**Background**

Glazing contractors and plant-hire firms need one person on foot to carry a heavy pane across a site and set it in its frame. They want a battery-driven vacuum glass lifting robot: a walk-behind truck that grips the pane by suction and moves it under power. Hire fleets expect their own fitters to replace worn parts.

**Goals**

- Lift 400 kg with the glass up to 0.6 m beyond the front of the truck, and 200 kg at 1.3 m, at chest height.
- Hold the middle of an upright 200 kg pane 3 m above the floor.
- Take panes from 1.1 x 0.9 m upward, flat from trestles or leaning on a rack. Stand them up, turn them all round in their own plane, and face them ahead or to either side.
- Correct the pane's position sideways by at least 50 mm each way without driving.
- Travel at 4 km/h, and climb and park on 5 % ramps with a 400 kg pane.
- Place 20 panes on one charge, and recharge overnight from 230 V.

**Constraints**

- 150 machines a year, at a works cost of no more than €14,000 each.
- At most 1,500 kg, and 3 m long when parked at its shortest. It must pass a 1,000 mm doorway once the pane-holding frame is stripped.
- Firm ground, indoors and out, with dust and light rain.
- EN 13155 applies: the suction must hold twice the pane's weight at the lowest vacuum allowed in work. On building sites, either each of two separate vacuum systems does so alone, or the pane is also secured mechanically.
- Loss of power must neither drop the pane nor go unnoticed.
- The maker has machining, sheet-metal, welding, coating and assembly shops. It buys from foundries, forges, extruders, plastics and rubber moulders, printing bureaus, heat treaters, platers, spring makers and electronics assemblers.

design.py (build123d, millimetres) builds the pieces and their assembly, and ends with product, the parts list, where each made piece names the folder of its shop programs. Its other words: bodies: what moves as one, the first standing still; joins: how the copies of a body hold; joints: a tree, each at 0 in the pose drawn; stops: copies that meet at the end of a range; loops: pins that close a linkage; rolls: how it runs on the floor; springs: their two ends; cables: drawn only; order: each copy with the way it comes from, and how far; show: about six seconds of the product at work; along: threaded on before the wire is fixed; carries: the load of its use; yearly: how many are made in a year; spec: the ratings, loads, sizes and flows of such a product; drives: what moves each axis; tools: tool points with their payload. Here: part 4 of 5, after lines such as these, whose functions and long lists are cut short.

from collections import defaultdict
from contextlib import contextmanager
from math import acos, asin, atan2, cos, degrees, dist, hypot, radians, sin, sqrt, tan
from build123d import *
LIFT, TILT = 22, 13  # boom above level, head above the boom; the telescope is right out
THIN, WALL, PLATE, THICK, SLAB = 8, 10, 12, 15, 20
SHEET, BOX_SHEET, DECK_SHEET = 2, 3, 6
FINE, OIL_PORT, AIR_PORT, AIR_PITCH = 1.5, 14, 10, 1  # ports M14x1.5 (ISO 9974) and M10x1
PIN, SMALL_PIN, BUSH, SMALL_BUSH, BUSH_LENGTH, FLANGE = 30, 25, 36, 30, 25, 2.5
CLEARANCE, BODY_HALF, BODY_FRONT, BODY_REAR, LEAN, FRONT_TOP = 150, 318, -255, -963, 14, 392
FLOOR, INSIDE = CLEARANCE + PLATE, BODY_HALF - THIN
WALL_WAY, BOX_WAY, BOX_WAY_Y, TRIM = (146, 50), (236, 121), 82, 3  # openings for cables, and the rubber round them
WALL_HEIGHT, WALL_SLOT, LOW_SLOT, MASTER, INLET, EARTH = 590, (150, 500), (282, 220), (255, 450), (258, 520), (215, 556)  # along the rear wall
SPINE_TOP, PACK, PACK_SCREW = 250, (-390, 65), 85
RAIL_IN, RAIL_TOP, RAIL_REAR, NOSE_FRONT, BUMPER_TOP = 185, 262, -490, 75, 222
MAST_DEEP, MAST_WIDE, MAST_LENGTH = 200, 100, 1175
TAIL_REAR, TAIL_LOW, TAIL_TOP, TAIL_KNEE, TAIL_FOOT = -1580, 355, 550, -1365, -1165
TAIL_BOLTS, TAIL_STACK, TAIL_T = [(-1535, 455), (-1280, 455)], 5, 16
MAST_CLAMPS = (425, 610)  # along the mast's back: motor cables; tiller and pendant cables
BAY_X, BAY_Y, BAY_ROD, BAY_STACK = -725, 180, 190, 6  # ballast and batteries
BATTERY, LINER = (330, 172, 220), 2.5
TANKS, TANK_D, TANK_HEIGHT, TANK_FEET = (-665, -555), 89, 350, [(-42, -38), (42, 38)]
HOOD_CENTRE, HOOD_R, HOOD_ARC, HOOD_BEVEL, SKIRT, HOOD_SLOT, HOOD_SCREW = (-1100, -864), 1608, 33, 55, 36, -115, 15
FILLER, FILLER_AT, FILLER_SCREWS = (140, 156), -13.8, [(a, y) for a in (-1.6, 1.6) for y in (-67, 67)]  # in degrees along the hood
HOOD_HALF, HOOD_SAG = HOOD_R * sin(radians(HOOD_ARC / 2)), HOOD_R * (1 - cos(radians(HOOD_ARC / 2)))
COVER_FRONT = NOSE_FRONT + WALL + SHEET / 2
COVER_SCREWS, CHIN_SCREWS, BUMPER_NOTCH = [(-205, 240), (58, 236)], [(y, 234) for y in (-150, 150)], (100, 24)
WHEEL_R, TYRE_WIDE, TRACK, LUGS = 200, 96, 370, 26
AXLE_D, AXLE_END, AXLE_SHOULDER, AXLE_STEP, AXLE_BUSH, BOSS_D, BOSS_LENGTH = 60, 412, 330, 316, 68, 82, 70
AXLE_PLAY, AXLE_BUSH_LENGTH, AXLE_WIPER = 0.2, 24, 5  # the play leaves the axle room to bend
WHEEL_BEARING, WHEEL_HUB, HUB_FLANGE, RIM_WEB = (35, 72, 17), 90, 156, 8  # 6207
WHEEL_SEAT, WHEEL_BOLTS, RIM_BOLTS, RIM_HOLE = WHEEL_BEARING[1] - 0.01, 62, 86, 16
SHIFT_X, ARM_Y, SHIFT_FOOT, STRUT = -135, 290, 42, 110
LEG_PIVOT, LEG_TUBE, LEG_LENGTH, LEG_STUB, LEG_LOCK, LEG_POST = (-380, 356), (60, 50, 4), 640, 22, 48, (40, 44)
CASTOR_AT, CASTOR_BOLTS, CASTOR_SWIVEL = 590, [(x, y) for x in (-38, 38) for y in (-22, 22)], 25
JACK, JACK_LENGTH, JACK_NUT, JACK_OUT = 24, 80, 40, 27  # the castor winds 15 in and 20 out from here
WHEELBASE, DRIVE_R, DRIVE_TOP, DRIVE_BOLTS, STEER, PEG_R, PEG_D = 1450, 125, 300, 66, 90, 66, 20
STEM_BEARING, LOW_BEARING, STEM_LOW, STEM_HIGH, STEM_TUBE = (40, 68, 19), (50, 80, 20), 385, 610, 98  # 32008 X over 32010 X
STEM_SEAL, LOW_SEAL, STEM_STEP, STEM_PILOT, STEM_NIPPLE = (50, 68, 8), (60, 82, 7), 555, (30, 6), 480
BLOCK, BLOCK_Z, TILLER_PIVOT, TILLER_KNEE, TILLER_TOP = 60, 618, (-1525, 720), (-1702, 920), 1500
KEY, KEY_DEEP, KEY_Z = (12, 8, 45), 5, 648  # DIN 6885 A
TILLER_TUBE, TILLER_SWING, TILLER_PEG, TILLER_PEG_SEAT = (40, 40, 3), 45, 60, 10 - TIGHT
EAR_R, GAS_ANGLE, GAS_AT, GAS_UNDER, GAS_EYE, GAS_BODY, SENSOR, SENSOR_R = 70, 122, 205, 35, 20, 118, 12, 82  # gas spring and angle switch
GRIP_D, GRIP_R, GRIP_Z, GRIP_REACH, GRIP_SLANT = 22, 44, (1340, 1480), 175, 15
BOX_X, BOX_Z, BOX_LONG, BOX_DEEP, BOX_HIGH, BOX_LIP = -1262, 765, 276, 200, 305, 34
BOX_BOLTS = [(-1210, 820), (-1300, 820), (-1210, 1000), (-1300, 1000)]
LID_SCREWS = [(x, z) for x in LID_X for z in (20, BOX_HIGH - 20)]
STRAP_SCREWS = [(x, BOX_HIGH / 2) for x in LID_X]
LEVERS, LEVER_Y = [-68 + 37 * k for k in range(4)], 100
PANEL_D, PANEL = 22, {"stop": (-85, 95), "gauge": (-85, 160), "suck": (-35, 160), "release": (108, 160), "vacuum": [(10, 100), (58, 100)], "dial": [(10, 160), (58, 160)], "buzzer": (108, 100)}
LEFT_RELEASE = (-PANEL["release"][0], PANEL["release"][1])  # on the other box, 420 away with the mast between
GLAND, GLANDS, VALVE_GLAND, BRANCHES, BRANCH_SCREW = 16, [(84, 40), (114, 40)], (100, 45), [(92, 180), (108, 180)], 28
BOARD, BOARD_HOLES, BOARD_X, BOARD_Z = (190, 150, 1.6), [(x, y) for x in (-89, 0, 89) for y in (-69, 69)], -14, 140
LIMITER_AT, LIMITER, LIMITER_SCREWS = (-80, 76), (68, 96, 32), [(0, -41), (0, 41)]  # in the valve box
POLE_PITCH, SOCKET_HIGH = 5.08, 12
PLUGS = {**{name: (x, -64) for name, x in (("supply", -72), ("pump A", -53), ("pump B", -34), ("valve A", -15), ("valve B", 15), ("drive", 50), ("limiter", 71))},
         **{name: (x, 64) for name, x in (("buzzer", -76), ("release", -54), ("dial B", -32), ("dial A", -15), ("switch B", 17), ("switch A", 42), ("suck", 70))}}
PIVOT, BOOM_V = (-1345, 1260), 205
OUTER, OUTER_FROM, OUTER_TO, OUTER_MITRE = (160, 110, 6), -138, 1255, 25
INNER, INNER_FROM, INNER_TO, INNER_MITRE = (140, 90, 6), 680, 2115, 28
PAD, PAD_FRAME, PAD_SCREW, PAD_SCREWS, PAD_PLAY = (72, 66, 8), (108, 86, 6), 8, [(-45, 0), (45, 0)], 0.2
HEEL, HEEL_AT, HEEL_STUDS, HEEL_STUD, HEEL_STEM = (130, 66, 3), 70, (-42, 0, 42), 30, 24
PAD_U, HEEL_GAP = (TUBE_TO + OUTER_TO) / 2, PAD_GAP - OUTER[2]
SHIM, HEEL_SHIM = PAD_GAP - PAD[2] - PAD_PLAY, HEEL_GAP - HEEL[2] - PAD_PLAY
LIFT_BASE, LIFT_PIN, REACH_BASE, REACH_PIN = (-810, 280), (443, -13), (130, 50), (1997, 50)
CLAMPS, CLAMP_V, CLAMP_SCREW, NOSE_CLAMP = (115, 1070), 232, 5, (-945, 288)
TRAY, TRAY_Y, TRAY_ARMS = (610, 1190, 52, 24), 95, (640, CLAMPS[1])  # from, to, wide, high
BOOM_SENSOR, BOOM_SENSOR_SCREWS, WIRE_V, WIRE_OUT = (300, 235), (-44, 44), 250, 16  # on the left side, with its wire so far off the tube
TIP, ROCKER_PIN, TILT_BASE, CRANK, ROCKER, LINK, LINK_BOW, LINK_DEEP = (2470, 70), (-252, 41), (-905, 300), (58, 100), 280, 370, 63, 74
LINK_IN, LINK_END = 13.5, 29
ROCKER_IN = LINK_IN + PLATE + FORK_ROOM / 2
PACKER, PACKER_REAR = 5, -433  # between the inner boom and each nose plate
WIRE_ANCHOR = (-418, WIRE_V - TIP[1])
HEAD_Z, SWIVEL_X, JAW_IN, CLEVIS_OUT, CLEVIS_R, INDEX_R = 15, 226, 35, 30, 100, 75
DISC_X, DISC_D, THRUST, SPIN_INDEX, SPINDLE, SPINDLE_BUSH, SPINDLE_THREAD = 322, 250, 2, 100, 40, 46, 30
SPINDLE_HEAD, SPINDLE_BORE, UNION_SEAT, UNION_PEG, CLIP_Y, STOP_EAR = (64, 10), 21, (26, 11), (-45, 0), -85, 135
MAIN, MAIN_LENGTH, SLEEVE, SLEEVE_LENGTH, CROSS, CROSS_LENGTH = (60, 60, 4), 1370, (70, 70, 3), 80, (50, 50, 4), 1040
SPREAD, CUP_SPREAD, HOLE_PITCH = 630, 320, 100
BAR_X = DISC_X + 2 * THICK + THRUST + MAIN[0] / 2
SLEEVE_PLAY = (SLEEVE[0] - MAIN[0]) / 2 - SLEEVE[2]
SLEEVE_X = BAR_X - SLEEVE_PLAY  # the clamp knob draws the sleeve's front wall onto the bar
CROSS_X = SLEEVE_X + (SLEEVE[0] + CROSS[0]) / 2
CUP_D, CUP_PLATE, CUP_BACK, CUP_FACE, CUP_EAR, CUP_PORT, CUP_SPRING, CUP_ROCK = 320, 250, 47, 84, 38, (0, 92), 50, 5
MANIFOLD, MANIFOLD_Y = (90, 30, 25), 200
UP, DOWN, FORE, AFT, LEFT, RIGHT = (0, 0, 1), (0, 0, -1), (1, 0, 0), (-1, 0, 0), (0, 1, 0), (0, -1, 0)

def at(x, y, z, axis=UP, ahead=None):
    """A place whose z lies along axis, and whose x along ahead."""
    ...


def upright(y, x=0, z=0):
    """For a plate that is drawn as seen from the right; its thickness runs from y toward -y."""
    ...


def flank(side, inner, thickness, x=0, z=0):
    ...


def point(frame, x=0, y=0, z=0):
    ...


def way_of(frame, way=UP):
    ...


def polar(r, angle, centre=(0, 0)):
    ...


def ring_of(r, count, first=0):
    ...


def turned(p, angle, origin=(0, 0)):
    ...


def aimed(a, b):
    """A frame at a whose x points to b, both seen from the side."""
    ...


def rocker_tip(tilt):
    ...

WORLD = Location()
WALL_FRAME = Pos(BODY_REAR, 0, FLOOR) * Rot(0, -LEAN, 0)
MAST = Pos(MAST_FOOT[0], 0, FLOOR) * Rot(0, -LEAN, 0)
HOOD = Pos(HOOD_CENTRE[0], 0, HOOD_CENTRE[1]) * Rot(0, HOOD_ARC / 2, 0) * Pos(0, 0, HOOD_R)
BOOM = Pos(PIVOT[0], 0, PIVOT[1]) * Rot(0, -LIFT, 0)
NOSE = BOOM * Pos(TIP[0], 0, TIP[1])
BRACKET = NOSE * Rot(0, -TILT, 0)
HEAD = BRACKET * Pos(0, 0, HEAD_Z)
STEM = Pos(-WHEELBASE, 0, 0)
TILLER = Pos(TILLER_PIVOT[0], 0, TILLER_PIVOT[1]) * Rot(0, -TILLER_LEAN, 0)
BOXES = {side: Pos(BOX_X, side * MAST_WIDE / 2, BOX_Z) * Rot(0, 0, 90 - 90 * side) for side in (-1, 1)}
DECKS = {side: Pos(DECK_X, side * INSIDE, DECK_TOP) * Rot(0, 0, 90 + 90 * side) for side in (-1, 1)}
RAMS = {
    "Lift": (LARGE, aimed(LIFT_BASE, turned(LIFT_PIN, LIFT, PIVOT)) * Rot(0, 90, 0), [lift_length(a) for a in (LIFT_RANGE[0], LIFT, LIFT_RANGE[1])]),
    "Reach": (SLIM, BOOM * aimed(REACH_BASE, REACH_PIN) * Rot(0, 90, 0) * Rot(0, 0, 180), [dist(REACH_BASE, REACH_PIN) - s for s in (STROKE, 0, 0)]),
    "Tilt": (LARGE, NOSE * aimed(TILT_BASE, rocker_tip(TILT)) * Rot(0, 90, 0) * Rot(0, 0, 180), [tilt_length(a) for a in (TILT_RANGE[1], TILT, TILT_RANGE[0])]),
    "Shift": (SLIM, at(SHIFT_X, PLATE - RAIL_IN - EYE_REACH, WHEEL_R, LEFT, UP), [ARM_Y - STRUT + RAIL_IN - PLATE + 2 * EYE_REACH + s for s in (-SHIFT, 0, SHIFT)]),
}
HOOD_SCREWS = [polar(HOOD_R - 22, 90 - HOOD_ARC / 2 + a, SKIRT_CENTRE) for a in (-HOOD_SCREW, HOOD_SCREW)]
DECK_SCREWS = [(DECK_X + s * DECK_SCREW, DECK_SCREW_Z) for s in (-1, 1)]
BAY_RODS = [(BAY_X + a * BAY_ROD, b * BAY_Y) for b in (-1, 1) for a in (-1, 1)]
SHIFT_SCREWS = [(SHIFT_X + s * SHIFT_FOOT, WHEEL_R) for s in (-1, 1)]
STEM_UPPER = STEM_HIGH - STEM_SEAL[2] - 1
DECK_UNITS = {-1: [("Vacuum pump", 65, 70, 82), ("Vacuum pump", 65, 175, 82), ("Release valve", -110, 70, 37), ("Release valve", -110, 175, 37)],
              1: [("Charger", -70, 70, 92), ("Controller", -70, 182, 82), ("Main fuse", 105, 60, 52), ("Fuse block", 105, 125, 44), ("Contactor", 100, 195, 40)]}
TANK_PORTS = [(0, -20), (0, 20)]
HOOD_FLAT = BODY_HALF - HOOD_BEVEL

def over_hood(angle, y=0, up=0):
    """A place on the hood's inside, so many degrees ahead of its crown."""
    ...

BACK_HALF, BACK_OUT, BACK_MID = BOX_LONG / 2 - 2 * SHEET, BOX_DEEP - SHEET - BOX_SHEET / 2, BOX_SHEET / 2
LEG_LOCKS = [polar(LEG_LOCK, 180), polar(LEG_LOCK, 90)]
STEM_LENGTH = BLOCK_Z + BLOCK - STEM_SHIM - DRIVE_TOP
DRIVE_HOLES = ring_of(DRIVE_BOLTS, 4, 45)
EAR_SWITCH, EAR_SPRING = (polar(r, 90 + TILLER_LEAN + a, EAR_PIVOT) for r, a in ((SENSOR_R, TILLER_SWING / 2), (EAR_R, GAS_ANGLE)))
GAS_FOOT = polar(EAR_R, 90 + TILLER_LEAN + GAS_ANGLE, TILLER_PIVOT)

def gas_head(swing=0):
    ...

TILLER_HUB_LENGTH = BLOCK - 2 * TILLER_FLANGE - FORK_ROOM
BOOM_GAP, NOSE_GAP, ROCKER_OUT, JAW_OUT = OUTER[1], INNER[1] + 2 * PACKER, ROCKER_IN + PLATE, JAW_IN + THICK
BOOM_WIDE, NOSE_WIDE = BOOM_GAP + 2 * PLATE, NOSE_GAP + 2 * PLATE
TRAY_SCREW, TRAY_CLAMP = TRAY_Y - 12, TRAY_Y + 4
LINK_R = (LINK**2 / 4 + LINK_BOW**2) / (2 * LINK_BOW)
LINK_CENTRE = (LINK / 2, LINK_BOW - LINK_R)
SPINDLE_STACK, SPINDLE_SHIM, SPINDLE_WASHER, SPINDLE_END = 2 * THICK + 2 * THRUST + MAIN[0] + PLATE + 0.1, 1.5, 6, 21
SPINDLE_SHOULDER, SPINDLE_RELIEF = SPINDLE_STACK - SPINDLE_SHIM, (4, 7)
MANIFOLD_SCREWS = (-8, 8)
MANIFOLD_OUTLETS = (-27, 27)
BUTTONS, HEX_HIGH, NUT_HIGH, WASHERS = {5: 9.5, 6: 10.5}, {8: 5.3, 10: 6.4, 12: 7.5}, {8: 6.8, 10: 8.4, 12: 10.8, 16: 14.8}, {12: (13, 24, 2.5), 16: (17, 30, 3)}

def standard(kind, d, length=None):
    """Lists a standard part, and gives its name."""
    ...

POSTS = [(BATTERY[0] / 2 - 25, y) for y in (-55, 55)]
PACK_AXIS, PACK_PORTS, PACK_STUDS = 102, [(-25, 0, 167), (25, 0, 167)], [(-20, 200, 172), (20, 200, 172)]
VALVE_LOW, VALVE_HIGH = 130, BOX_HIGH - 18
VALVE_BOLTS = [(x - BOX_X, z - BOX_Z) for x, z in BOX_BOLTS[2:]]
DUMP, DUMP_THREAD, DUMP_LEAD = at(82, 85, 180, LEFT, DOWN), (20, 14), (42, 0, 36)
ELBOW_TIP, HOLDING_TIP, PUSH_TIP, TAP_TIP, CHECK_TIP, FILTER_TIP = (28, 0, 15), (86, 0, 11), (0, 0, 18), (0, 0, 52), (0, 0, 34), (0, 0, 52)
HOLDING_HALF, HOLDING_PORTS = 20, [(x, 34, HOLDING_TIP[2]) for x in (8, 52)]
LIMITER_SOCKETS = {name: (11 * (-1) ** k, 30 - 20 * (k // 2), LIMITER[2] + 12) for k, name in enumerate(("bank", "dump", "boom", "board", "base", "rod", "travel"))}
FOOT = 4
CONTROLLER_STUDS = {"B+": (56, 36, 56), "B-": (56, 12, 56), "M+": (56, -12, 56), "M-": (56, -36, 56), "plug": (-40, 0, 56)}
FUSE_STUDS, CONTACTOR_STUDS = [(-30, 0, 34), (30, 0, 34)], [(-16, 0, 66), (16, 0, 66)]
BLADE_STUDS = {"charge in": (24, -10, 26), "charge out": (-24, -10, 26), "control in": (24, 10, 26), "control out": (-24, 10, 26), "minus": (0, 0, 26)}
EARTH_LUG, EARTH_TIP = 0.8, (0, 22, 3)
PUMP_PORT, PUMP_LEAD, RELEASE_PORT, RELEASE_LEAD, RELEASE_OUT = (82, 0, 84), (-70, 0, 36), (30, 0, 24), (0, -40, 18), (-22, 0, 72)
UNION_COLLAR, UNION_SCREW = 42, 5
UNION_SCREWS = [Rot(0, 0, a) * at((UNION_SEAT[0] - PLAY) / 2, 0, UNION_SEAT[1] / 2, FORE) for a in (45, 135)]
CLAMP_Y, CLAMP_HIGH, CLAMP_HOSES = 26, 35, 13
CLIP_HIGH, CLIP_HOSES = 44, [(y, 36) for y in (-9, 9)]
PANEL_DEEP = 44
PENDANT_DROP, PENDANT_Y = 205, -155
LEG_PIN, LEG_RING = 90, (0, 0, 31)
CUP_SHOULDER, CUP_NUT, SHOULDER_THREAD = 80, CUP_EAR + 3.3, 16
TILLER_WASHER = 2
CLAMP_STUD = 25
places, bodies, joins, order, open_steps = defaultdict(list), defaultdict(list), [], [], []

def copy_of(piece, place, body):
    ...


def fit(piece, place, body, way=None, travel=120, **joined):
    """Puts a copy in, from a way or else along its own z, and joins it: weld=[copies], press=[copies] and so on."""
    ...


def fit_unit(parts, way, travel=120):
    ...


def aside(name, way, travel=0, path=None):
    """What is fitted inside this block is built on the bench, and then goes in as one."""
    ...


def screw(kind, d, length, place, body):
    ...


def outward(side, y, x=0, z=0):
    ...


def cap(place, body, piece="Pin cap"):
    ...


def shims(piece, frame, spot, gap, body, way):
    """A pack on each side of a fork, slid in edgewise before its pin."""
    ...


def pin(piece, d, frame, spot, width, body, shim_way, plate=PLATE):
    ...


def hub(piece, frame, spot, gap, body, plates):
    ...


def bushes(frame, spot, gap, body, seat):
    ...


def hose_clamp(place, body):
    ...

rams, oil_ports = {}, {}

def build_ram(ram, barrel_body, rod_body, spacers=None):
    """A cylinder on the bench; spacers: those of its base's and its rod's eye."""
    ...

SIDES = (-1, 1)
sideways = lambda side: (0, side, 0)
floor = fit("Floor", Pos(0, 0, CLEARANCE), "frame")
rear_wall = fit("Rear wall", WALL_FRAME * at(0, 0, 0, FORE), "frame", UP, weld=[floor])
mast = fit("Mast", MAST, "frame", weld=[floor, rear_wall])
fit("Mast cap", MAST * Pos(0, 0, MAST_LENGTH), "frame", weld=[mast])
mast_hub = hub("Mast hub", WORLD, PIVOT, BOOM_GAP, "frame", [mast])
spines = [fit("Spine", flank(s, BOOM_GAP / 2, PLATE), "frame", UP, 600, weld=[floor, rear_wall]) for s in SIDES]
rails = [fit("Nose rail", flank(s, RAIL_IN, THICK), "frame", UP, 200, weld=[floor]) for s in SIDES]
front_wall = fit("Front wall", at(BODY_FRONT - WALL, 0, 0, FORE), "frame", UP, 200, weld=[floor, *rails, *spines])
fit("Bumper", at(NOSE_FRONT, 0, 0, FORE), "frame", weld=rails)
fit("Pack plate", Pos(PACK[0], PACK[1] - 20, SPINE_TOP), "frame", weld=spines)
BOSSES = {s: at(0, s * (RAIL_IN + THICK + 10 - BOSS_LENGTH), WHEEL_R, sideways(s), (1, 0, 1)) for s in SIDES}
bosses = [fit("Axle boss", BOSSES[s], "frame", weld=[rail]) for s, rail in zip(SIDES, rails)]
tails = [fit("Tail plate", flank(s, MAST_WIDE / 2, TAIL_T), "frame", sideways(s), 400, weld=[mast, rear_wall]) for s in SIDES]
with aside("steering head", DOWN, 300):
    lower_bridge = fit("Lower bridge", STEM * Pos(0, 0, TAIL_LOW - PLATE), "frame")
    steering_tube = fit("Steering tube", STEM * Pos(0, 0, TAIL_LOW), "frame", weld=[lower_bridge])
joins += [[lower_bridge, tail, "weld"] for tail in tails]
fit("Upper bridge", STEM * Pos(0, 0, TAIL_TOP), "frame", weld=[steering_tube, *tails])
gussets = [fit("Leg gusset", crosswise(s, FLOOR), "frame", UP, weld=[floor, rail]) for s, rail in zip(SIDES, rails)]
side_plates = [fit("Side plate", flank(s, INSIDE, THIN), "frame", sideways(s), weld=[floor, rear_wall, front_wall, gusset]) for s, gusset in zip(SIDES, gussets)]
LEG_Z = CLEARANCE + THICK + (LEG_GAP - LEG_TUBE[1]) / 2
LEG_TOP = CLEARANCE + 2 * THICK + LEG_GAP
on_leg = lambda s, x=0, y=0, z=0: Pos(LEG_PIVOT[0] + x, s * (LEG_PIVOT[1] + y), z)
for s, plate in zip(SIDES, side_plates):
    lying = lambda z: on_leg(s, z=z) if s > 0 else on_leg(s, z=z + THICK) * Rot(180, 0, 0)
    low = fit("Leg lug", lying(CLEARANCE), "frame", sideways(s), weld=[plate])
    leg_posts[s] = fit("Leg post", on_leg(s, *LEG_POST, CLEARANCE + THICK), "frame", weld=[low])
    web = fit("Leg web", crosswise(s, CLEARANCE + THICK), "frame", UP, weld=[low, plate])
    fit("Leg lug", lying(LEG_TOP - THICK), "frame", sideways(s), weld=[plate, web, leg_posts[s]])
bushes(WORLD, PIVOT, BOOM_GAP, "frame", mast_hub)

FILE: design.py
for s, boss in zip(SIDES, bosses):
    for mouth in (BOSSES[s] * Rot(180, 0, 0), BOSSES[s] * Pos(0, 0, BOSS_LENGTH)):
        fit("Axle bush", mouth * Pos(0, 0, -AXLE_WIPER - AXLE_BUSH_LENGTH), "frame", travel=40, press=[boss])
        fit("Axle wiper", mouth * Pos(0, 0, -AXLE_WIPER), "frame", travel=20, press=[boss])
    fit("Grease nipple", BOSSES[s] * at(-BOSS_D / 2, 0, BOSS_LENGTH / 2, AFT), "frame", travel=15)
for z in MAST_CLAMPS:
    hose_clamp(MAST * at(-MAST_DEEP / 2, 0, z, AFT, UP), "frame")

# Side shift and front wheels
with aside("shift cylinder", UP, 200):
    build_ram("Shift", "frame", "axle")
for x, z in SHIFT_SCREWS:
    screw("Bolt", 10, 25, outward(-1, RAIL_IN + THICK, x, z), "frame")
fit("Shift strut", outward(1, ARM_Y - STRUT, SHIFT_X, WHEEL_R), "axle")
with aside("axle", LEFT, 700):
    axle = fit("Axle", upright(0, 0, WHEEL_R), "axle")
    fit("Shift arm", flank(1, ARM_Y, SLAB, 0, WHEEL_R), "axle", LEFT, 150, weld=[axle])
screw("Bolt", 12, 160, outward(1, ARM_Y + SLAB, SHIFT_X, WHEEL_R), "axle")
tyres = {}
for s, body in zip(SIDES, ("right wheel", "left wheel")):
    on = lambda y: at(0, s * y, WHEEL_R, sideways(s), (-s, 0, 0))
    with aside(body + " hub", sideways(s), 120):
        wheel_hub = fit("Wheel hub", on(AXLE_SHOULDER), body)
        fit("Hub flange", on(TRACK - RIM_WEB / 2 - PLATE), body, weld=[wheel_hub])
        for y, way in ((AXLE_SHOULDER, -s), (AXLE_END - WHEEL_BEARING[2], s)):
            if way == s:
                fit("Bearing spacer", on(AXLE_SHOULDER + WHEEL_BEARING[2]), "axle")
            inner, outer = fit_unit([("Wheel bearing inner", on(y), "axle"), ("Wheel bearing outer", on(y), body)], sideways(way), 40)
            joins.append([outer, wheel_hub, "press"])
    cap(on(AXLE_END), "axle")
    with aside(body, sideways(s), 150):
        tyres[s], _ = fit_unit([("Tyre", on(TRACK), body), ("Rim", on(TRACK), body)], sideways(s))
        for x, y in ring_of(RIM_BOLTS, 5, 54):
            screw("Bolt", 8, 16, on(TRACK - RIM_WEB / 2) * at(x, y, 0, DOWN), body)
            fit(standard("Nut", 8), on(TRACK + RIM_WEB / 2) * Pos(x, y), body, travel=60)
    for x, y in ring_of(WHEEL_BOLTS, 5, 90):
        screw("Bolt", 12, 20, on(TRACK + RIM_WEB / 2) * Pos(x, y), body)

# Steering: the rear wheel drives, with its motor and brake on its right
on_stem = lambda z: STEM * Pos(0, 0, z)
for name, z, way, seal_at in (("Lower", STEM_LOW + LOW_BEARING[2], DOWN, TAIL_LOW + LOW_SEAL[2]), ("Stem", STEM_UPPER - STEM_BEARING[2], UP, STEM_HIGH - STEM_SEAL[2])):
    cone, cup = fit_unit([(f"{name} bearing {ring}", STEM * at(0, 0, z, way), body) for ring, body in (("cone", "stem"), ("cup", "frame"))], way, 80)
    joins.append([cup, steering_tube, "press"])
    fit(f"{name} seal", STEM * at(0, 0, seal_at, way), "frame", travel=40, press=[steering_tube])
fit("Grease nipple", STEM * at(-STEM_TUBE / 2, 0, STEM_NIPPLE, AFT), "frame", travel=15)
with aside("drive and stem", DOWN, 400):
    stem = fit("Stem", on_stem(DRIVE_TOP), "stem")
    stem_flange = fit("Stem flange", on_stem(DRIVE_TOP), "stem", DOWN, weld=[stem])
    fit("Stem sleeve", on_stem(DRIVE_TOP + THICK), "stem", travel=400)
    steering_peg = fit(standard("Dowel", PEG_D, 50), on_stem(DRIVE_TOP + 2) * Pos(-PEG_R, 0), "stem", press=[stem_flange])
    gearbox, drive_motor, _, drive_wheel = fit_unit([(f"Drive {p}", on_stem(DRIVE_R), "drive wheel" if p == "wheel" else "stem") for p in ("gearbox", "motor", "brake", "wheel")], DOWN)
    for x, y in DRIVE_HOLES:
        screw("Cap screw", 10, 30, on_stem(DRIVE_TOP + THICK) * Pos(x, y), "stem")
fit("Stem ring", on_stem(STEM_UPPER), "stem")
fit("Stem key", on_stem(KEY_Z) * at(STEM_BEARING[0] / 2 - KEY_DEEP, 0, 0, FORE, UP), "stem", travel=20)
with aside("tiller block", UP, 100):
    tiller_block = fit("Tiller block", on_stem(BLOCK_Z), "stem")
    ears = [fit("Tiller ear", on_stem(BLOCK_Z) * flank(s, BLOCK / 2, THIN), "stem", sideways(s), weld=[tiller_block]) for s in SIDES]
fit("Stem shim", on_stem(DRIVE_TOP + STEM_LENGTH), "stem", travel=20)
cap(on_stem(BLOCK_Z + BLOCK), "stem")
KNEE, GAS_IN = Pos(TILLER_KNEE[0], 0, 0), BLOCK / 2 - GAS_EYE
with aside("tiller", way_of(TILLER), 150):
    tiller_foot = fit("Tiller foot", TILLER, "tiller")
    column = fit("Tiller column", KNEE * Pos(0, 0, TILLER_KNEE[1]), "tiller", weld=[tiller_foot])
    grips = [fit("Grip loop", KNEE * at(0, s * TILLER_TUBE[1] / 2, GRIP_Z[0], (s, 0, 0), sideways(s)), "tiller", sideways(s), weld=[column]) for s in SIDES]
    fit("Spring post", TILLER * upright(GAS_IN, -GAS_UNDER, GAS_AT), "tiller", way_of(TILLER, AFT), weld=[tiller_foot])
    tiller_hub = fit("Tiller hub", TILLER * upright(TILLER_HUB_LENGTH / 2), "tiller", weld=[tiller_foot])
    for s in SIDES:
        fit("Tiller bush", TILLER * outward(s, TILLER_HUB_LENGTH / 2), "tiller", travel=30, press=[tiller_hub])
    top = KNEE * Pos(0, 0, TILLER_TOP)
    fit_unit([("Tiller head", top, "tiller"), ("Belly button", top * Pos(0, 0, 52), "tiller"), *[("Butterfly", top * outward(s, 48, 0, 26), "tiller") for s in SIDES]], UP)
    screw("Button screw", 6, 25, top * at(TILLER_TUBE[0] / 2, 0, -50, FORE), "tiller")
shims("Tiller shim", WORLD, TILLER_PIVOT, BLOCK, "stem", UP)
EAR_OUT = BLOCK / 2 + THIN
for s in SIDES:
    fit("Tiller washer", outward(s, EAR_OUT, *TILLER_PIVOT), "stem", travel=40)
    fit("Tiller screw" if s < 0 else standard("Lock nut", 10), outward(s, EAR_OUT + TILLER_WASHER, *TILLER_PIVOT), "stem")
tiller_peg = fit("Tiller peg", TILLER * upright(40, 0, TILLER_PEG), "tiller", press=[tiller_foot])
GAS = Pos(0, GAS_IN + GAS_EYE / 2, 0) * aimed(GAS_FOOT, gas_head()) * Rot(0, 90, 0)
gas_spring = fit_unit([("Gas spring rod", GAS, "gas rod"), ("Gas spring body", GAS, "gas body")], way_of(TILLER, AFT), 40)
fit("Spring screw", outward(-1, -GAS_IN, *GAS_FOOT), "stem", travel=32)  # from between the ears; its key passes through the right one
fit("Spring screw", outward(1, GAS_IN + GAS_EYE, *gas_head()), "tiller", travel=40)
SENSOR_FRAME = on_stem(BLOCK_Z) * outward(-1, TILLER_TUBE[1] / 2 + 2, *EAR_SWITCH)
fit("Tiller switch", SENSOR_FRAME, "stem", travel=30)
fit(standard("Thin nut", SENSOR, 1), on_stem(BLOCK_Z) * outward(-1, EAR_OUT, *EAR_SWITCH), "stem", travel=40)

# Ballast and outriggers
for s in SIDES:
    face = MAST_WIDE / 2 + TAIL_T + TAIL_STACK * SLAB
    for x, z in TAIL_BOLTS:  # the weights hang on these studs until the nuts are on
        screw("Tie rod", 16, 140, outward(s, MAST_WIDE / 2 + 140, x, z), "frame")
    for k in range(TAIL_STACK):
        fit("Tail weight", flank(s, MAST_WIDE / 2 + TAIL_T + k * SLAB, SLAB), "frame", sideways(s), 300)
    for x, z in TAIL_BOLTS:
        fit(standard("Washer", 16), outward(s, face, x, z), "frame")
        fit(standard("Nut", 16), outward(s, face + WASHERS[16][2], x, z), "frame")
legs, leg_pins, LEGS = {}, {}, dict(zip(SIDES, ("right leg", "left leg")))
for s, body in LEGS.items():
    lying = on_leg(s, z=LEG_Z + LEG_TUBE[1] / 2) * at(0, 0, 0, AFT, LEFT)
    jack = on_leg(s, -CASTOR_AT, 0, LEG_Z + LEG_TUBE[1])
    pad = jack * Pos(0, 0, JACK_OUT)
    with aside(body, AFT, 150):
        legs[s] = fit("Leg", lying, body)
        fit("Leg cap", lying * Pos(0, 0, LEG_LENGTH), body, weld=[legs[s]])
        fit("Jack nut", jack * Pos(0, 0, -LEG_TUBE[1]), body, weld=[legs[s]])
        with aside(body + " jack", UP, JACK_LENGTH):
            jack_screw = fit("Jack screw", pad * Pos(0, 0, WALL - JACK_LENGTH), body)
            fit("Castor pad", pad, body, weld=[jack_screw])
            fit(standard("Thin nut", JACK, FINE), jack, body, DOWN, JACK_LENGTH)
            castor = pad * Pos(0, 0, WALL) * Rot(0, 0, 180 if s < 0 else 0)
            fit_unit([("Castor fork", castor, body), ("Castor wheel", castor, body)], UP)
            for x, y in CASTOR_BOLTS:
                screw("Bolt", 8, 12, pad * Pos(x, y, WALL + 4), body)
    screw("Bolt", 10, 100, on_leg(s, z=LEG_TOP), "frame")
    fit("Star knob", on_leg(s, z=CLEARANCE) * Rot(180, 0, 0), "frame", travel=40)
    leg_pins[s] = fit("Leg pin", on_leg(s, *LEG_LOCKS[0], LEG_TOP), body + " pin", travel=LEG_PIN + 10)

# Lift cylinder, and what the hood hides
LIFT_WAY = way_of(RAMS["Lift"][1])
with aside("lift cylinder", LIFT_WAY, 600):
    build_ram("Lift", "lift barrel", "lift rod", ("Lift spacer", "Lift spacer"))
pin("Boom pin", PIN, WORLD, LIFT_BASE, BOOM_WIDE, "frame", UP)
TANK_TOP = FLOOR + THIN + TANK_HEIGHT + WALL
for k, x in enumerate(TANKS):
    with aside(f"vacuum tank {k + 1}", UP, 500):
        shell = fit("Tank shell", Pos(x, 0, FLOOR + THIN), "frame")
        fit("Tank foot", Pos(x, 0, FLOOR), "frame", DOWN, weld=[shell])
        fit("Tank lid", Pos(x, 0, TANK_TOP - WALL), "frame", weld=[shell])
        for piece, (a, b) in zip(("Check valve", "Push fitting"), TANK_PORTS):
            fit(piece, Pos(x + a, b, TANK_TOP), "frame")
        fit("Screw plug", at(x, 0, FLOOR, DOWN), "frame", travel=20)  # drains it through the floor
    for a, b in TANK_FEET:
        screw("Cap screw", 8, 20, Pos(x + a, b, FLOOR + THIN), "frame")
PACK_FRAME = Pos(*PACK, SPINE_TOP + PLATE)
fit("Power pack", PACK_FRAME, "frame", travel=400)
for s in SIDES:
    screw("Bolt", 10, 16, PACK_FRAME * Pos(s * PACK_SCREW, 0, 6), "frame")
STACK_TOP = FLOOR + BAY_STACK * SLAB
for s in SIDES:
    rods = [(x, y) for x, y in BAY_RODS if y * s > 0]
    for x, y in rods:
        fit(standard("Tie rod", 12, 380), Pos(x, y, CLEARANCE + 380), "frame", travel=400)
    for k in range(BAY_STACK):
        fit("Floor weight", Pos(BAY_X, s * BAY_Y, FLOOR + k * SLAB), "frame", travel=600)
    tray = fit("Battery frame", Pos(BAY_X, s * BAY_Y, STACK_TOP), "frame", travel=500)
    fit("Battery liner", Pos(BAY_X, s * BAY_Y, STACK_TOP), "frame", travel=500, glue=[tray])
    for x, y in rods:
        fit(standard("Nut", 12), Pos(x, y, STACK_TOP + THIN), "frame", travel=300)
    fit("Battery", Pos(BAY_X, s * BAY_Y, STACK_TOP), "frame", travel=500)
    fit("Battery bar", Pos(BAY_X, s * BAY_Y, STACK_TOP + BATTERY[2]), "frame", travel=250)
    for x, y in rods:
        fit(standard("Lock nut", 12), Pos(x, y, STACK_TOP + BATTERY[2] + THIN), "frame", travel=250)
for piece, spot in (("Master switch", MASTER), ("Charge inlet", INLET)):
    fit(piece, WALL_FRAME * at(0, *spot, AFT), "frame", travel=60)
    fit("Panel nut", WALL_FRAME * at(WALL, *spot, FORE), "frame", travel=50)
EARTH_FRAME = WALL_FRAME * at(WALL, *EARTH, FORE) * Rot(0, 0, -90)
fit("Earth lug", EARTH_FRAME, "frame", travel=20)
screw("Cap screw", 6, 10, EARTH_FRAME * Pos(0, 0, EARTH_LUG), "frame")
for s in SIDES:
    fit("Wall grommet", WALL_FRAME * at(0, s * WALL_SLOT[0], WALL_SLOT[1], FORE), "frame", travel=30)
units = defaultdict(list)
for s, piece in zip(SIDES, ("Vacuum deck", "Power deck")):
    with aside(piece.lower(), UP, 250):
        fit(piece, DECKS[s], "frame")
        for unit, x, y, half in DECK_UNITS[s]:
            units[unit].append(DECKS[s] * Pos(x, y))
            fit(unit, units[unit][-1], "frame")
            for a in (-half, half):
                screw("Cap screw", 5, 10, units[unit][-1] * Pos(a, 0, FOOT), "frame")
            if unit == "Release valve":
                fit("Filter", units[unit][-1] * at(*RELEASE_OUT, AFT, DOWN), "frame", travel=20)
    for x, z in DECK_SCREWS:
        screw("Button screw", 6, 14, outward(s, BODY_HALF, x, z), "frame")

# Boxes
PANEL_UNITS = {-1: [(unit, PANEL[key]) for unit, key in (("Stop button", "stop"), ("Battery gauge", "gauge"), ("Push button", "suck"), ("Release button", "release"), ("Vacuum switch", "vacuum"),
                                                          ("Vacuum gauge", "dial"), ("Buzzer", "buzzer"))], 1: [("Release button", LEFT_RELEASE)]}
BRANCH_FRAMES = [BOXES[-1] * at(x, BOX_SHEET, z, LEFT, UP) for x, z in BRANCHES]
for s, piece in zip(SIDES, ("Control box", "Valve box")):
    box = BOXES[s]
    with aside(piece.lower(), sideways(s), 150):
        back = fit(piece, box, "frame")
        straps = {spot: fit("Lid strap", box * outward(1, BACK_OUT - BOX_SHEET / 2, *spot), "frame", weld=[back]) for spot in STRAP_SCREWS}
        for x, z in LID_SCREWS + STRAP_SCREWS:
            fit(standard("Clinch nut", 5), box * at(x, BACK_OUT - BOX_SHEET / 2, z, RIGHT), "frame", travel=10, press=[straps.get((x, z), back)])
        fit("Box grommet", box * Pos(0, BOX_WAY_Y), "frame", DOWN, 30)
        if s < 0:
            for x, z in BOARD_HOLES:
                fit(standard("Standoff", 3, 12), box * outward(1, 0, BOARD_X + x, BOARD_Z + z), "frame", way_of(box, RIGHT), 30, press=[back])
            for place in BRANCH_FRAMES:
                fit("Hose branch", place, "frame", travel=30)
                screw("Cap screw", 4, 8, place * Pos(-BRANCH_SCREW, 0, FOOT), "frame")
            for x, way in ((BACK_HALF, FORE), (-BACK_HALF - SHEET, AFT)):
                fit("Box gasket", box * Pos(x, 0), "frame", way_of(box, way), 20, glue=[back])
        for unit, spots in PANEL_UNITS[s]:
            for x, y in spots if isinstance(spots, list) else [spots]:
                fit(unit, box * Pos(x, y, BOX_HIGH), "frame", travel=60)
                fit("Panel nut", box * at(x, y, BOX_HIGH - BOX_SHEET, DOWN), "frame", travel=60)
        for x, y in GLANDS if s < 0 else [VALVE_GLAND]:
            fit(standard("Cable gland", GLAND), box * Pos(x, y, BOX_HIGH), "frame", travel=20)
            fit(standard("Thin nut", GLAND, FINE), box * at(x, y, BOX_HIGH - BOX_SHEET, DOWN), "frame", travel=20)
    for x, z in BOX_BOLTS[:2] if s > 0 else BOX_BOLTS:
        screw("Cap screw", 8, 12, outward(s, MAST_WIDE / 2 + BOX_SHEET, x, z), "frame")
BOARD_FRAME = BOXES[-1] * at(BOARD_X, 12, BOARD_Z, LEFT, AFT)
fit("Relay board", BOARD_FRAME, "frame", travel=250)
for x, y in BOARD_HOLES:
    screw("Cap screw", 3, 8, BOARD_FRAME * Pos(x, y, BOARD[2]), "frame")
copy_of("Valve bank", BOXES[1], "frame")
order.append({"put": ["Valve bank-1"], "path": [[0, 0, -64], [0, 250, 0]]})
for x, z in VALVE_BOLTS:
    screw("Cap screw", 8, 30, BOXES[1] * outward(1, 20, x, z), "frame")
for x in LEVERS:
    fit("Valve lever", BOXES[1] * Pos(x, LEVER_Y, VALVE_HIGH), "frame", travel=50)
fit("Dump valve", BOXES[1] * DUMP, "frame")
LIMITER_FRAME = BOXES[1] * at(LIMITER_AT[0], BOX_SHEET, LIMITER_AT[1], LEFT, AFT)
fit("Load limiter", LIMITER_FRAME, "frame")
for spot in LIMITER_SCREWS:
    screw("Cap screw", 4, 35, LIMITER_FRAME * Pos(*spot, LIMITER[2]), "frame")

# Booms
TUBES = BOOM * at(0, 0, BOOM_V, FORE, DOWN)
BOOM_WAY, BOOM_UP = way_of(BOOM, FORE), way_of(BOOM)
tube_faces = lambda u, section: [BOOM * at(u, y * section[1] / 2, BOOM_V + z * section[0] / 2, (0, y, z), FORE) for y, z in ((-1, 0), (1, 0), (0, 1), (0, -1))]

with aside("boom", (0.4, 0, 0.92), 300):
    outer_boom = fit("Outer boom", TUBES, "boom")
    fit("Boom end", TUBES * Pos(0, 0, OUTER_FROM) * Rot(0, OUTER_MITRE + 180, 0), "boom", weld=[outer_boom])
    for piece in ("Boom cheek", "Kite plate"):
        for s in SIDES:
            fit(piece, BOOM * flank(s, BOOM_GAP / 2, PLATE), "boom", sideways(s), weld=[outer_boom])
    collar = []
    for k, place in enumerate(tube_faces(PAD_U, OUTER)):
        collar.append(fit("Collar side" if k < 2 else "Collar top", place, "boom", weld=[outer_boom, *(collar[:2] if k > 1 else [])]))
    UNDERSIDE = BOOM * Pos(0, 0, BOOM_V - OUTER[0] / 2)
    for u in TRAY_ARMS:
        fit("Tray arm", UNDERSIDE * Pos(u, 0, -THIN), "boom", way_of(BOOM, DOWN), weld=[outer_boom])
    with aside("inner boom", BOOM_WAY, OUTER_TO - INNER_FROM + 30):
        inner_boom = fit("Inner boom", TUBES, "inner boom")
        for s in SIDES:
            packer = fit("Nose packer", NOSE * flank(s, INNER[1] / 2, PACKER), "inner boom", sideways(s), weld=[inner_boom])
            fit("Nose plate", NOSE * flank(s, NOSE_GAP / 2, PLATE), "inner boom", sideways(s), weld=[packer])
        for place in tube_faces(INNER_FROM + HEEL_AT, INNER):
            for u in HEEL_STUDS:
                fit("Heel stud", place * Pos(u, 0), "inner boom", travel=20)
            fit("Heel shim", place, "inner boom", travel=20)
            fit("Heel pad", place * Pos(0, 0, HEEL_SHIM), "inner boom", travel=20)
    for k, place in enumerate(tube_faces(PAD_U, OUTER)):
        with aside(f"front pad {k + 1}", BOOM_WAY, PAD_FRAME[0] + 30):
            for piece, deep in (("Pad frame", PAD_FRAME[2]), ("Wear pad", SHIM + PAD[2]), ("Pad shim", SHIM)):
                fit(piece, place * Pos(0, 0, -deep), "boom", travel=20)
        for spot in PAD_SCREWS:
            screw("Sunk screw", PAD_SCREW, WALL + PAD_FRAME[2], place * Pos(*spot, WALL), "boom")
    with aside("reach cylinder", way_of(BOOM, DOWN), 250):
        build_ram("Reach", "boom", "inner boom", ("Cheek spacer", "Nose spacer"))
    pin("Cheek pin", SMALL_PIN, BOOM, REACH_BASE, BOOM_WIDE, "boom", DOWN)
    pin("Ram pin", SMALL_PIN, BOOM, REACH_PIN, NOSE_WIDE, "inner boom", DOWN)
    fit("Hose tray", UNDERSIDE * Pos(0, TRAY_Y), "boom", travel=40)
    for u in TRAY_ARMS:
        screw("Button screw", CLAMP_SCREW, 8, UNDERSIDE * Pos(u, TRAY_SCREW, SHEET), "boom")
    for u, s in ((CLAMPS[0], -1), (CLAMPS[1], -1), (CLAMPS[0], 1)):
        hose_clamp(BOOM * at(u, s * BOOM_GAP / 2, CLAMP_V, sideways(s)), "boom")
    hose_clamp(UNDERSIDE * at(TRAY_ARMS[1], TRAY_CLAMP, -THIN, DOWN), "boom")
    hose_clamp(NOSE * outward(1, NOSE_WIDE / 2, *NOSE_CLAMP), "inner boom")
    BOOM_SENSOR_FRAME, ANCHOR_FRAME = BOOM * outward(1, BOOM_GAP / 2, *BOOM_SENSOR), NOSE * outward(1, NOSE_WIDE / 2, *WIRE_ANCHOR)
    fit("Boom sensor", BOOM_SENSOR_FRAME, "boom", travel=20)
    for u in BOOM_SENSOR_SCREWS:
        screw("Button screw", CLAMP_SCREW, 8, BOOM_SENSOR_FRAME * Pos(u, 0, FOOT), "boom")  # ends inside the wall, which a heel pad slides on
    fit("Wire anchor", ANCHOR_FRAME, "inner boom", travel=20)
for spot in ((0, 0), LIFT_PIN):
    pin("Boom pin", PIN, BOOM, spot, BOOM_WIDE, "boom", FORE)

# Tilt linkage: it is pinned up on the bench, where its pins can be reached, and goes between the nose plates as one
ROCKER_TIP, CRANK_TIP = rocker_tip(TILT), turned(CRANK, TILT)
ROCKER_FRAME, LINK_FRAME = NOSE * aimed(ROCKER_PIN, ROCKER_TIP), NOSE * aimed(ROCKER_TIP, CRANK_TIP)
SWIVEL = HEAD * Pos(SWIVEL_X, 0, 0)
SWIVEL_HUB = SWIVEL * Rot(90, 0, 0)
TURN_LOCK, SPIN_LOCK = SWIVEL * Pos(-INDEX_R, 0, JAW_OUT), HEAD * at(DISC_X, 0, -SPIN_INDEX, AFT)
with aside("tilt linkage", BOOM_UP, 450):
    rockers = [fit("Rocker", ROCKER_FRAME * flank(s, ROCKER_IN, PLATE), "rocker", sideways(s)) for s in SIDES[:1]]
    rocker_hub = hub("Nose hub", NOSE, ROCKER_PIN, NOSE_GAP, "rocker", rockers)
    fit("Rocker", ROCKER_FRAME * flank(1, ROCKER_IN, PLATE), "rocker", LEFT, weld=[rocker_hub])
    bushes(NOSE, ROCKER_PIN, NOSE_GAP, "rocker", rocker_hub)
    with aside("curved link", BOOM_UP, 150):
        links = [fit("Curved link", LINK_FRAME * flank(-1, LINK_IN, PLATE), "link")]
        stays = [fit("Link stay", LINK_FRAME * outward(1, -LINK_IN, *polar(LINK_R, a, LINK_CENTRE)), "link", weld=links) for a in (72, 108)]
        links.append(fit("Curved link", LINK_FRAME * flank(1, LINK_IN, PLATE), "link", LEFT, weld=stays))
        for s, link in zip(SIDES, links):
            for x in (0, LINK):
                fit("Link bush", LINK_FRAME * outward(s, LINK_IN, x, 0), "link", press=[link])
    with aside("tilt cylinder", way_of(RAMS["Tilt"][1], DOWN), 150):
        build_ram("Tilt", "tilt barrel", "tilt rod", ("Tilt spacer", None))
    pin("Link pin", SMALL_PIN, ROCKER_FRAME, (ROCKER, 0), 2 * ROCKER_OUT, "rocker", FORE)
    with aside("tilt bracket", way_of(BRACKET, DOWN), 200):
        cheeks = [fit("Bracket side", BRACKET * flank(-1, ROCKER_IN, PLATE), "bracket")]
        bracket_hub = hub("Nose hub", NOSE, (0, 0), NOSE_GAP, "bracket", cheeks)
        cheeks.append(fit("Bracket side", BRACKET * flank(1, ROCKER_IN, PLATE), "bracket", LEFT, weld=[bracket_hub]))
        fit("Lower jaw", SWIVEL * Pos(0, 0, -JAW_OUT), "bracket", way_of(HEAD, FORE), 200, weld=cheeks)
        fit("Upper jaw", SWIVEL * Pos(0, 0, JAW_IN), "bracket", way_of(HEAD, FORE), 200, weld=cheeks)
        bushes(NOSE, (0, 0), NOSE_GAP, "bracket", bracket_hub)
    pin("Link pin", SMALL_PIN, BRACKET, CRANK, 2 * ROCKER_OUT, "bracket", UP)
for spot, way in ((ROCKER_PIN, DOWN), ((0, 0), DOWN), (TILT_BASE, UP)):
    pin("Nose pin", PIN, NOSE, spot, NOSE_WIDE, "inner boom", way)

# Head
HEAD_WAY = way_of(HEAD, FORE)
on_axis = lambda x: HEAD * at(x, 0, 0, FORE)
with aside("clevis", HEAD_WAY, 250):
    clevis_disc = fit("Clevis disc", on_axis(DISC_X), "clevis")
    fit("Spindle", on_axis(DISC_X), "clevis", way_of(HEAD, AFT), 160, weld=[clevis_disc])
    clevis = [fit("Clevis plate", SWIVEL * Pos(0, 0, z), "clevis", way_of(HEAD, AFT), weld=[clevis_disc]) for z in (-CLEVIS_OUT, CLEVIS_OUT - PLATE)]
    swivel_hub = hub("Swivel hub", SWIVEL_HUB, (0, 0), 2 * JAW_IN, "clevis", clevis)
    bushes(SWIVEL_HUB, (0, 0), 2 * JAW_IN, "clevis", swivel_hub)
    spin_lock = fit_unit([("Plunger body", SPIN_LOCK, "clevis"), ("Plunger pin", SPIN_LOCK, "spin lock")], way_of(SPIN_LOCK), 50)
    CLIP_FRAME = HEAD * at(DISC_X, CLIP_Y, 0, AFT)
    fit("Hose clip", CLIP_FRAME, "clevis", way_of(HEAD, RIGHT), 80)
    screw("Cap screw", CLAMP_SCREW, 50, CLIP_FRAME * Pos(0, 0, CLIP_HIGH), "clevis")
pin("Swivel pin", PIN, SWIVEL_HUB * Rot(180, 0, 0), (0, 0), 2 * JAW_OUT, "bracket", UP, THICK)
turn_lock = fit_unit([("Turn plunger body", TURN_LOCK, "bracket"), ("Turn plunger pin", TURN_LOCK, "turn lock")], way_of(TURN_LOCK), 50)
fit("Thrust ring", on_axis(DISC_X + THICK), "clevis", travel=150)
BAR = HEAD * at(BAR_X, 0, 0, LEFT, FORE)
BAR_FRONT = BAR_X + MAIN[0] / 2
MANIFOLD_FRAME = HEAD * at(BAR_FRONT, MANIFOLD_Y, 0, FORE)
with aside("main bar", HEAD_WAY, 150):
    main_bar = fit("Main bar", BAR, "cup frame")
    bar_disc = fit("Bar disc", on_axis(DISC_X + THICK + THRUST), "cup frame", way_of(HEAD, AFT), weld=[main_bar])
    bar_boss = fit("Bar boss", on_axis(BAR_FRONT), "cup frame", weld=[main_bar])
    fit("Spindle bush", on_axis(DISC_X + THICK + THRUST), "cup frame", way_of(HEAD, AFT), press=[bar_disc])
    fit("Spindle bush", on_axis(BAR_FRONT), "cup frame", press=[bar_boss])
    fit(standard("Dowel", 8, 60), on_axis(BAR_FRONT + 1) * Pos(*UNION_PEG), "cup frame", press=[bar_boss])  # turns the union's body with the frame
for piece, x in (("Thrust washer", BAR_FRONT + PLATE), ("Spindle shim", DISC_X + SPINDLE_SHOULDER), ("Spindle washer", DISC_X + SPINDLE_STACK),
                 ("Spindle nut", DISC_X + SPINDLE_STACK + SPINDLE_WASHER)):
    fit(piece, on_axis(x), "clevis", travel=50)
UNION_FRAME = on_axis(DISC_X + SPINDLE_SHOULDER + SPINDLE_END)
fit_unit([("Union shaft", UNION_FRAME, "clevis"), ("Union body", UNION_FRAME, "cup frame")], HEAD_WAY, 40)
for place in UNION_SCREWS:
    screw("Set screw", UNION_SCREW, 8, UNION_FRAME * place * Pos(0, 0, 8), "clevis")
INLETS = {s: MANIFOLD_FRAME * at(s * MANIFOLD[0] / 2, 0, MANIFOLD[2] / 2, (s, 0, 0)) for s in SIDES}
OUTLETS = {(s, t): MANIFOLD_FRAME * outward(t, MANIFOLD[1] / 2, x, MANIFOLD[2] / 2) for s, x in zip(SIDES, MANIFOLD_OUTLETS) for t in SIDES}
with aside("manifold", HEAD_WAY, 60):
    fit("Manifold", MANIFOLD_FRAME, "cup frame")
    for piece, spots in (("Push fitting", INLETS), ("Small fitting", OUTLETS)):
        for place in spots.values():
            fit(piece, place, "cup frame", travel=30)
for x in MANIFOLD_SCREWS:
    screw("Cap screw", 4, 30, MANIFOLD_FRAME * Pos(x, 0, MANIFOLD[2]), "cup frame")
cups, taps, springs = {}, {}, []
for s in SIDES:
    cross = HEAD * Pos(CROSS_X, s * SPREAD, 0)
    with aside(f"cross bar {SIDES.index(s) + 1}", sideways(s), 200):
        cross_bar = fit("Cross bar", cross, "cup frame")
        bar_sleeve = fit("Bar sleeve", BAR * Pos(-SLEEVE_PLAY, 0, s * SPREAD), "cup frame", way_of(HEAD, AFT), weld=[cross_bar])
        fit("Clamp boss", HEAD * at(SLEEVE_X - SLEEVE[0] / 2, s * SPREAD, 0, AFT), "cup frame", weld=[bar_sleeve])
        for t in SIDES:
            fit("Cross bar cap", cross * at(0, 0, t * CROSS_LENGTH / 2, (0, 0, t)), "cup frame", weld=[cross_bar])
    fit("Sleeve screw", HEAD * Pos(BAR_X, s * SPREAD, SLEEVE[1] / 2), "cup frame")
    fit("Star knob", HEAD * at(BAR_X, s * SPREAD, -SLEEVE[1] / 2, DOWN), "cup frame", travel=50)
    fit("Clamp knob", HEAD * at(BAR_X - MAIN[0] / 2 - CLAMP_STUD, s * SPREAD, 0, AFT), "cup frame", travel=30)
    fit("Bar plug", HEAD * outward(s, MAIN_LENGTH / 2, BAR_X), "cup frame", press=[main_bar])
    for t in SIDES:
        body, frame = f"cup {len(cups) + 1}", cross * at(0, 0, t * CUP_SPREAD, FORE, (0, 0, s))
        for x in (-CUP_SPRING, CUP_SPRING):
            name = fit("Cup spring", frame * Pos(x, 0, CROSS[0] / 2), "cup frame", travel=40)
            springs.append({"copy": name, "from": ["cup frame", point(frame, x, 0, CROSS[0] / 2)], "to": [body, point(frame, x, 0, CUP_BACK)]})
        taps[s, t] = frame * at(*CUP_PORT, CUP_BACK, DOWN)
        with aside(body, HEAD_WAY, 100):
            plate = fit("Cup plate", frame, body)
            cups[s, t] = body, frame, plate, cross_bar, fit("Cup", frame, body, overmould=[plate])
        fit("Cup screw", frame * outward(-1, CUP_SHOULDER - CUP_NUT), "cup frame")
        fit(standard("Washer", 12), frame * outward(1, CUP_NUT - WASHERS[12][2]), "cup frame", travel=40)
        fit(standard("Lock nut", 10), frame * outward(1, CUP_NUT), "cup frame", travel=40)
        fit("Cup tap", taps[s, t], body, travel=30)

# Covers
with aside("axle cover", UP, 300):
    cover = fit("Axle cover", WORLD, "frame")
    for s in SIDES:
        fit("Cover cheek", flank(s, RAIL_IN + THICK, SHEET), "frame", sideways(s), weld=[cover])
for s in SIDES:
    for x, z in COVER_SCREWS:
        screw("Button screw", 6, 14, outward(s, RAIL_IN + THICK + SHEET, x, z), "frame")
for y, z in CHIN_SCREWS:
    screw("Button screw", 6, 14, at(COVER_FRONT + SHEET / 2, y, z, FORE), "frame")
with aside("hood", UP, path=[[30, 0, 140], [900, 0, 0]]):
    hood = fit("Hood top", HOOD, "frame")
    lip = fit("Hood lip", HOOD * at(HOOD_HALF, 0, -HOOD_SAG, FORE), "frame", weld=[hood])
    for s in SIDES:
        bevel = fit("Hood bevel", HOOD * Rot(0, 0, 90 - 90 * s) * Pos(0, HOOD_FLAT, 0) * Rot(-45, 0, 0), "frame", weld=[hood, lip])
        fit("Hood skirt", HOOD * flank(s, BODY_HALF, SHEET, 0, -HOOD_BEVEL), "frame", sideways(s), weld=[bevel, lip])
    for angle, y in FILLER_SCREWS:
        fit(standard("Clinch nut", 5), HOOD * over_hood(FILLER_AT + angle, y) * Rot(180, 0, 0), "frame", travel=10, press=[hood])
fit("Hood filler", HOOD * over_hood(FILLER_AT, 0, SHEET), "frame", travel=30)
for angle, y in FILLER_SCREWS:
    screw("Button screw", 5, 8, HOOD * over_hood(FILLER_AT + angle, y, 2 * SHEET), "frame")
for s in SIDES:
    for x, z in HOOD_SCREWS:
        screw("Button screw", 6, 10, outward(s, BODY_HALF + SHEET, x, z), "frame")
    fit("Box lid", BOXES[s], "frame", sideways(s), 250)
    for x, z in LID_SCREWS + STRAP_SCREWS:
        screw("Button screw", 5, 8, BOXES[s] * outward(1, BOX_DEEP, x, z), "frame")
PENDANT_FRAME = KNEE * Pos(0, PENDANT_Y, GRIP_Z[0])
_, hook = (copy_of(piece, PENDANT_FRAME, "tiller") for piece in ("Pendant", "Pendant hook"))
order.append({"put": ["Pendant-1", hook], "path": [[0, 0, 22], [-80, 0, 0]]})
joins.append([hook, grips[0], "rests"])


# Cables and hoses

cables = []
POWER, MINUS, SIGNAL, OIL, AIR = "#b01818 rubber", "black rubber", "#303030 rubber", "black rubber", "#dfe3e4 plastic"


def on(body, frame, *spots):
    return [(body, Vector(point(frame, *spot))) for spot in spots]


def fixed(*spots):
    return on("frame", WORLD, *spots)


def leaving(frame, spot, way, length, body="frame"):
    """A terminal or port, and the first corner of what leaves it."""
    return on(body, frame, spot, Vector(spot) + Vector(way) * length)


def curl(body, frame, spine, radius, turns, phase=0):
    """A coiled hose round a curve that runs from the first of three points to the last, drawn toward the second."""
    a, b, c = (Vector(point(frame, *p)) for p in spine)

    def spot(t):
        ahead = ((b - a) * (1 - t) + (c - b) * t).normalized()
        side = ahead.cross(Vector(way_of(frame))).normalized()
        angle = radians(360 * turns * t + phase)
        return a * (1 - t) ** 2 + b * 2 * t * (1 - t) + c * t * t + (side * cos(angle) + side.cross(ahead) * sin(angle)) * radius
    return [(body, spot(t), (spot(t + 1e-4) - spot(t)).normalized()) for t in (k / (4 * turns) for k in range(4 * turns + 1))]


def lay(d, finish, *stretches):
    """A cable along corners, each rounded to five diameters where its legs allow."""
    way_points, through = [p for stretch in stretches for p in stretch], []
    for k, (body, p, *fixed_way) in enumerate(way_points):
        back, on_to = p - way_points[max(k - 1, 0)][1], way_points[min(k + 1, len(way_points) - 1)][1] - p
        if fixed_way or not back.length or not on_to.length:
            through.append((body, p, fixed_way[0] if fixed_way else (back + on_to).normalized()))
        else:
            room = min(back.length * (0.95 if k == 1 else 0.49), on_to.length * (0.95 if k == len(way_points) - 2 else 0.49))
            cut = min(room, max(5 * d * tan(radians(back.get_angle(on_to) / 2)), 2 * d))
            through += [(body, p - back.normalized() * cut, back.normalized()), (body, p + on_to.normalized() * cut, on_to.normalized())]
    cables.append({"d": d, "finish": finish, "through": [[body, [round(v, 1) for v in p], [round(v, 3) for v in way]] for body, p, way in through]})


def slot(y, z=648):
    """Through the rear wall, from inside."""
    return fixed((-1030, y, z))


def plug(name, length, x=0):
    return leaving(BOARD_FRAME, (PLUGS[name][0] + x, PLUGS[name][1], BOARD[2] + SOCKET_HIGH), UP, length - SOCKET_HIGH)


def limiter(name, length):
    return leaving(LIMITER_FRAME, LIMITER_SOCKETS[name], UP, length)


def up_to_limiter(name, y):
    """From the rear wall, up through the valve box's floor."""
    end = limiter(name, y - point(LIMITER_FRAME, *LIMITER_SOCKETS[name])[1])[::-1]
    return fixed((-1300, y, 632), (-1300, y, end[0][1].Z)) + end


def panel_lead(spot, length, x=0):
    return leaving(BOXES[-1], (spot[0] + x, spot[1], BOX_HIGH - PANEL_DEEP), DOWN, length)


def oil_end(ram, k, length):
    """A hose's end on a cylinder's holding valve, or on its elbow."""
    port = (oil_ports[ram, k], ELBOW_TIP, FORE) if ram == "Shift" else (oil_ports[ram, 0], HOLDING_PORTS[k], LEFT)
    return leaving(*port, length, rams[ram]["body"])[::-1]


def between_boxes(k):
    """Out of the control box's floor, behind the mast, and up into the valve box."""
    return fixed(*[(-1362 + 7 * k, y, z) for y, z in ((-172, 860), (-172, 700), (172, 700), (172, 860))])


def post(side, pole, way, length):
    x, y = POSTS[pole]
    top = Vector(x, y, BATTERY[2] + 12) if way == UP else Vector(x, y, BATTERY[2] + 7) + Vector(way) * 9
    return leaving(Pos(BAY_X, side * BAY_Y, STACK_TOP), top, way, length)


def stud(unit, spot, way, length, r=7):
    return leaving(units[unit][0], Vector(spot) + (Vector() if way == UP else Vector(way) * r - Vector(0, 0, 4)), way, length)


def controller(name, way, length, y=0):
    return stud("Controller", Vector(CONTROLLER_STUDS[name]) + Vector(0, y, 0), way, length, 8)


def blade(name, way, length):
    return stud("Fuse block", BLADE_STUDS[name], way, length, 4.5)


def down_mast(y, *heights):
    """Along the mast's back, through its clamps."""
    return on("frame", MAST, *[(-MAST_DEEP / 2 - CLAMP_Y - 20 * (y == 0), y, z) for z in heights])


def up_tiller(y):
    """From the upper clamp, in a loop that lets the tiller steer and swing, to its knee."""
    return (down_mast(y, MAST_CLAMPS[1] - 66 + y / 2, MAST_CLAMPS[1] + 135) + fixed((-1445, y, 855))
            + on("tiller", TILLER, (26, y, 10)) + on("tiller", KNEE, (26, y, TILLER_KNEE[1] + 9)))


# 24 V power rail: two 12 V 100 Ah batteries in series, fuse 175 A, master switch, main contactor; 25 mm2.
#   Power pack, 110 A at its peak: from the contactor, through its own start solenoid, which the valve bank's pump switches close.
#   Load limiter, 0.3 A, and dump valve, 0.75 A: from the pack's 10 A fuse, through the valve bank. The limiter feeds and reads both pressure sensors and the boom sensor.
#     It takes the lift cylinder's force as the base's pressure less 0.75 of the rod side's, so that pumping the boom down adds nothing, and works the load out from force, angle and length, as for an upright pane.
#     It trips at 110 % of the chart, at every angle: 400 kg with the telescope in, falling evenly to 200 kg right out. That leaves about 290 kg on the drive wheel at the least.
#     Tripped, it leaves only lowering and telescope in. It ends the lift a degree short of the cylinder's end, which it would read as a load.
#     Its first contact holds the dump valve shut, and opens as soon as any spool's direction switch shows a barred move: a second lever then stops all, and a broken wire does too.
#     Its second lies in the controller's travel inhibit. Its third, in no other circuit, goes to the relay board and sounds the buzzer.
#   Valve solenoids, 1.2 A each: from the pack's 10 A fuse, through the pendant's rockers; their first step works the creep valve, a fifth of the speed.
#   Drive motor, 62 A and 150 A at its peak, 16 mm2: from the controller's M+ and M-. Its brake, 1.2 A: from the controller's brake output.
#   The tiller head goes to the controller's throttle and dead-man inputs; the tiller switch, in series with the dead-man, sets the brake with the tiller upright or right down.
# 24 V control rail: from the master switch ahead of the contactor, so that a stop keeps the vacuum; 15 A in the fuse block, and four fuses on the relay board.
#   F3, 3 A: the stop button and the pendant's stop, in series, feed the controller's key input and the contactor's coil, 2 A: they cut pack and controller, and the brake falls in.
#   F1 and F2, 5 A, one for each vacuum circuit. Pumps, 2.5 A each: relays K1 and K2, which the vacuum switches close at -70 kPa.
#     Release valves, 0.25 A each: relays K3 and K4. Each has its own pole in both release buttons, which must be held for about 1.5 s; it stops its pump, and the suction button opens it.
#   F4, 1 A, or a 9 V cell if the supply fails: the buzzer, 20 mA. Suction sets the latching relay K5, and only the release of both circuits resets it.
#     While it is set, a dropped K6 or K7, or either gauge's contact, sounds the buzzer without end, right down to no vacuum at all;
#     and K6 and K7 in series give the limiter its permit, 5 mA, without which it bars lift, telescope out and travel.
# 230 V: fused inlet to the charger, three cores, and an earth wire to the chassis. The charger's 15 A go through 20 A in the fuse block to the main fuse.
# Between their clamps the cables are tied to one another and to the tubes; the ties are left out
MASTER_END = (PANEL_DEEP, *MASTER)
lay(9, POWER, post(-1, 1, UP, 50), post(1, 0, UP, 50)[::-1])
lay(9, POWER, post(1, 1, UP, 120), stud("Main fuse", FUSE_STUDS[0], UP, 55)[::-1])
lay(9, POWER, stud("Main fuse", FUSE_STUDS[1], FORE, 20), leaving(WALL_FRAME, MASTER_END, FORE, 18)[::-1])
lay(9, POWER, leaving(WALL_FRAME, (PANEL_DEEP - 6, MASTER[0] - 10, MASTER[1]), RIGHT, 130), stud("Contactor", CONTACTOR_STUDS[1], FORE, 1)[:1])
lay(9, POWER, stud("Contactor", CONTACTOR_STUDS[0], AFT, 22), controller("B+", FORE, 22)[::-1])
lay(9, POWER, stud("Contactor", CONTACTOR_STUDS[0], UP, 70), fixed((-700, 195, 668), (-520, 195, 600)), leaving(PACK_FRAME, PACK_STUDS[0], UP, 95)[::-1])
lay(9, MINUS, post(-1, 0, UP, 110), fixed((-615, 116, 628)), controller("B-", UP, 38)[::-1])
lay(9, MINUS, post(-1, 0, FORE, 110), fixed((-370, 170, 500)), leaving(PACK_FRAME, PACK_STUDS[1], UP, 66)[::-1])
for d, finish, start, y, k in ((8, POWER, controller("M+", FORE, 35), 146, 1), (8, MINUS, controller("M-", FORE, 35), 164, -1), (5, SIGNAL, controller("plug", UP, 52, -30), 180, 0)):
    across, low = k * CLAMP_HOSES, 137 + 12 * k  # the bends under the clamp are the slack for steering
    lay(d, finish, start, fixed((-950, y, 648), (-1150, y, 648), (-1300 - 20 * (k == 0), y, 612 - 7 * k)), down_mast(across, MAST_CLAMPS[0] + 68 - 6 * k, MAST_CLAMPS[0] - 58),
        fixed((-1372, across, 462), (-1362, across, 385), (-1245, across, 362), (-1245, across + 45, 240)),
        on("stem", STEM, (205, -10, low), (190, -129, low), (100, -129, low)))

lay(8, SIGNAL, controller("plug", UP, 66, -15), fixed((-950, 198, 660), (-1150, 198, 660), (-1325, 198, 672)), up_tiller(CLAMP_HOSES), on("tiller", KNEE, (26, CLAMP_HOSES, TILLER_TOP)))
lay(4, SIGNAL, controller("plug", UP, 28, 30), fixed((-870, 80, 632), (-932, 70, 600), (-932, 70, 568), (-932, 91, 568)))
lay(5, SIGNAL, controller("plug", UP, 78, 0), fixed((-995, 128, 690), (-1000, -92, 658), (-1177, -92, 658), (-1177, -145, 830)), panel_lead(PANEL["stop"], 60)[::-1])
lay(3, POWER, leaving(WALL_FRAME, (PANEL_DEEP - 6, MASTER[0], MASTER[1] + 10), UP, 18), fixed((-1005, 212, 622)), blade("control in", UP, 32)[::-1])
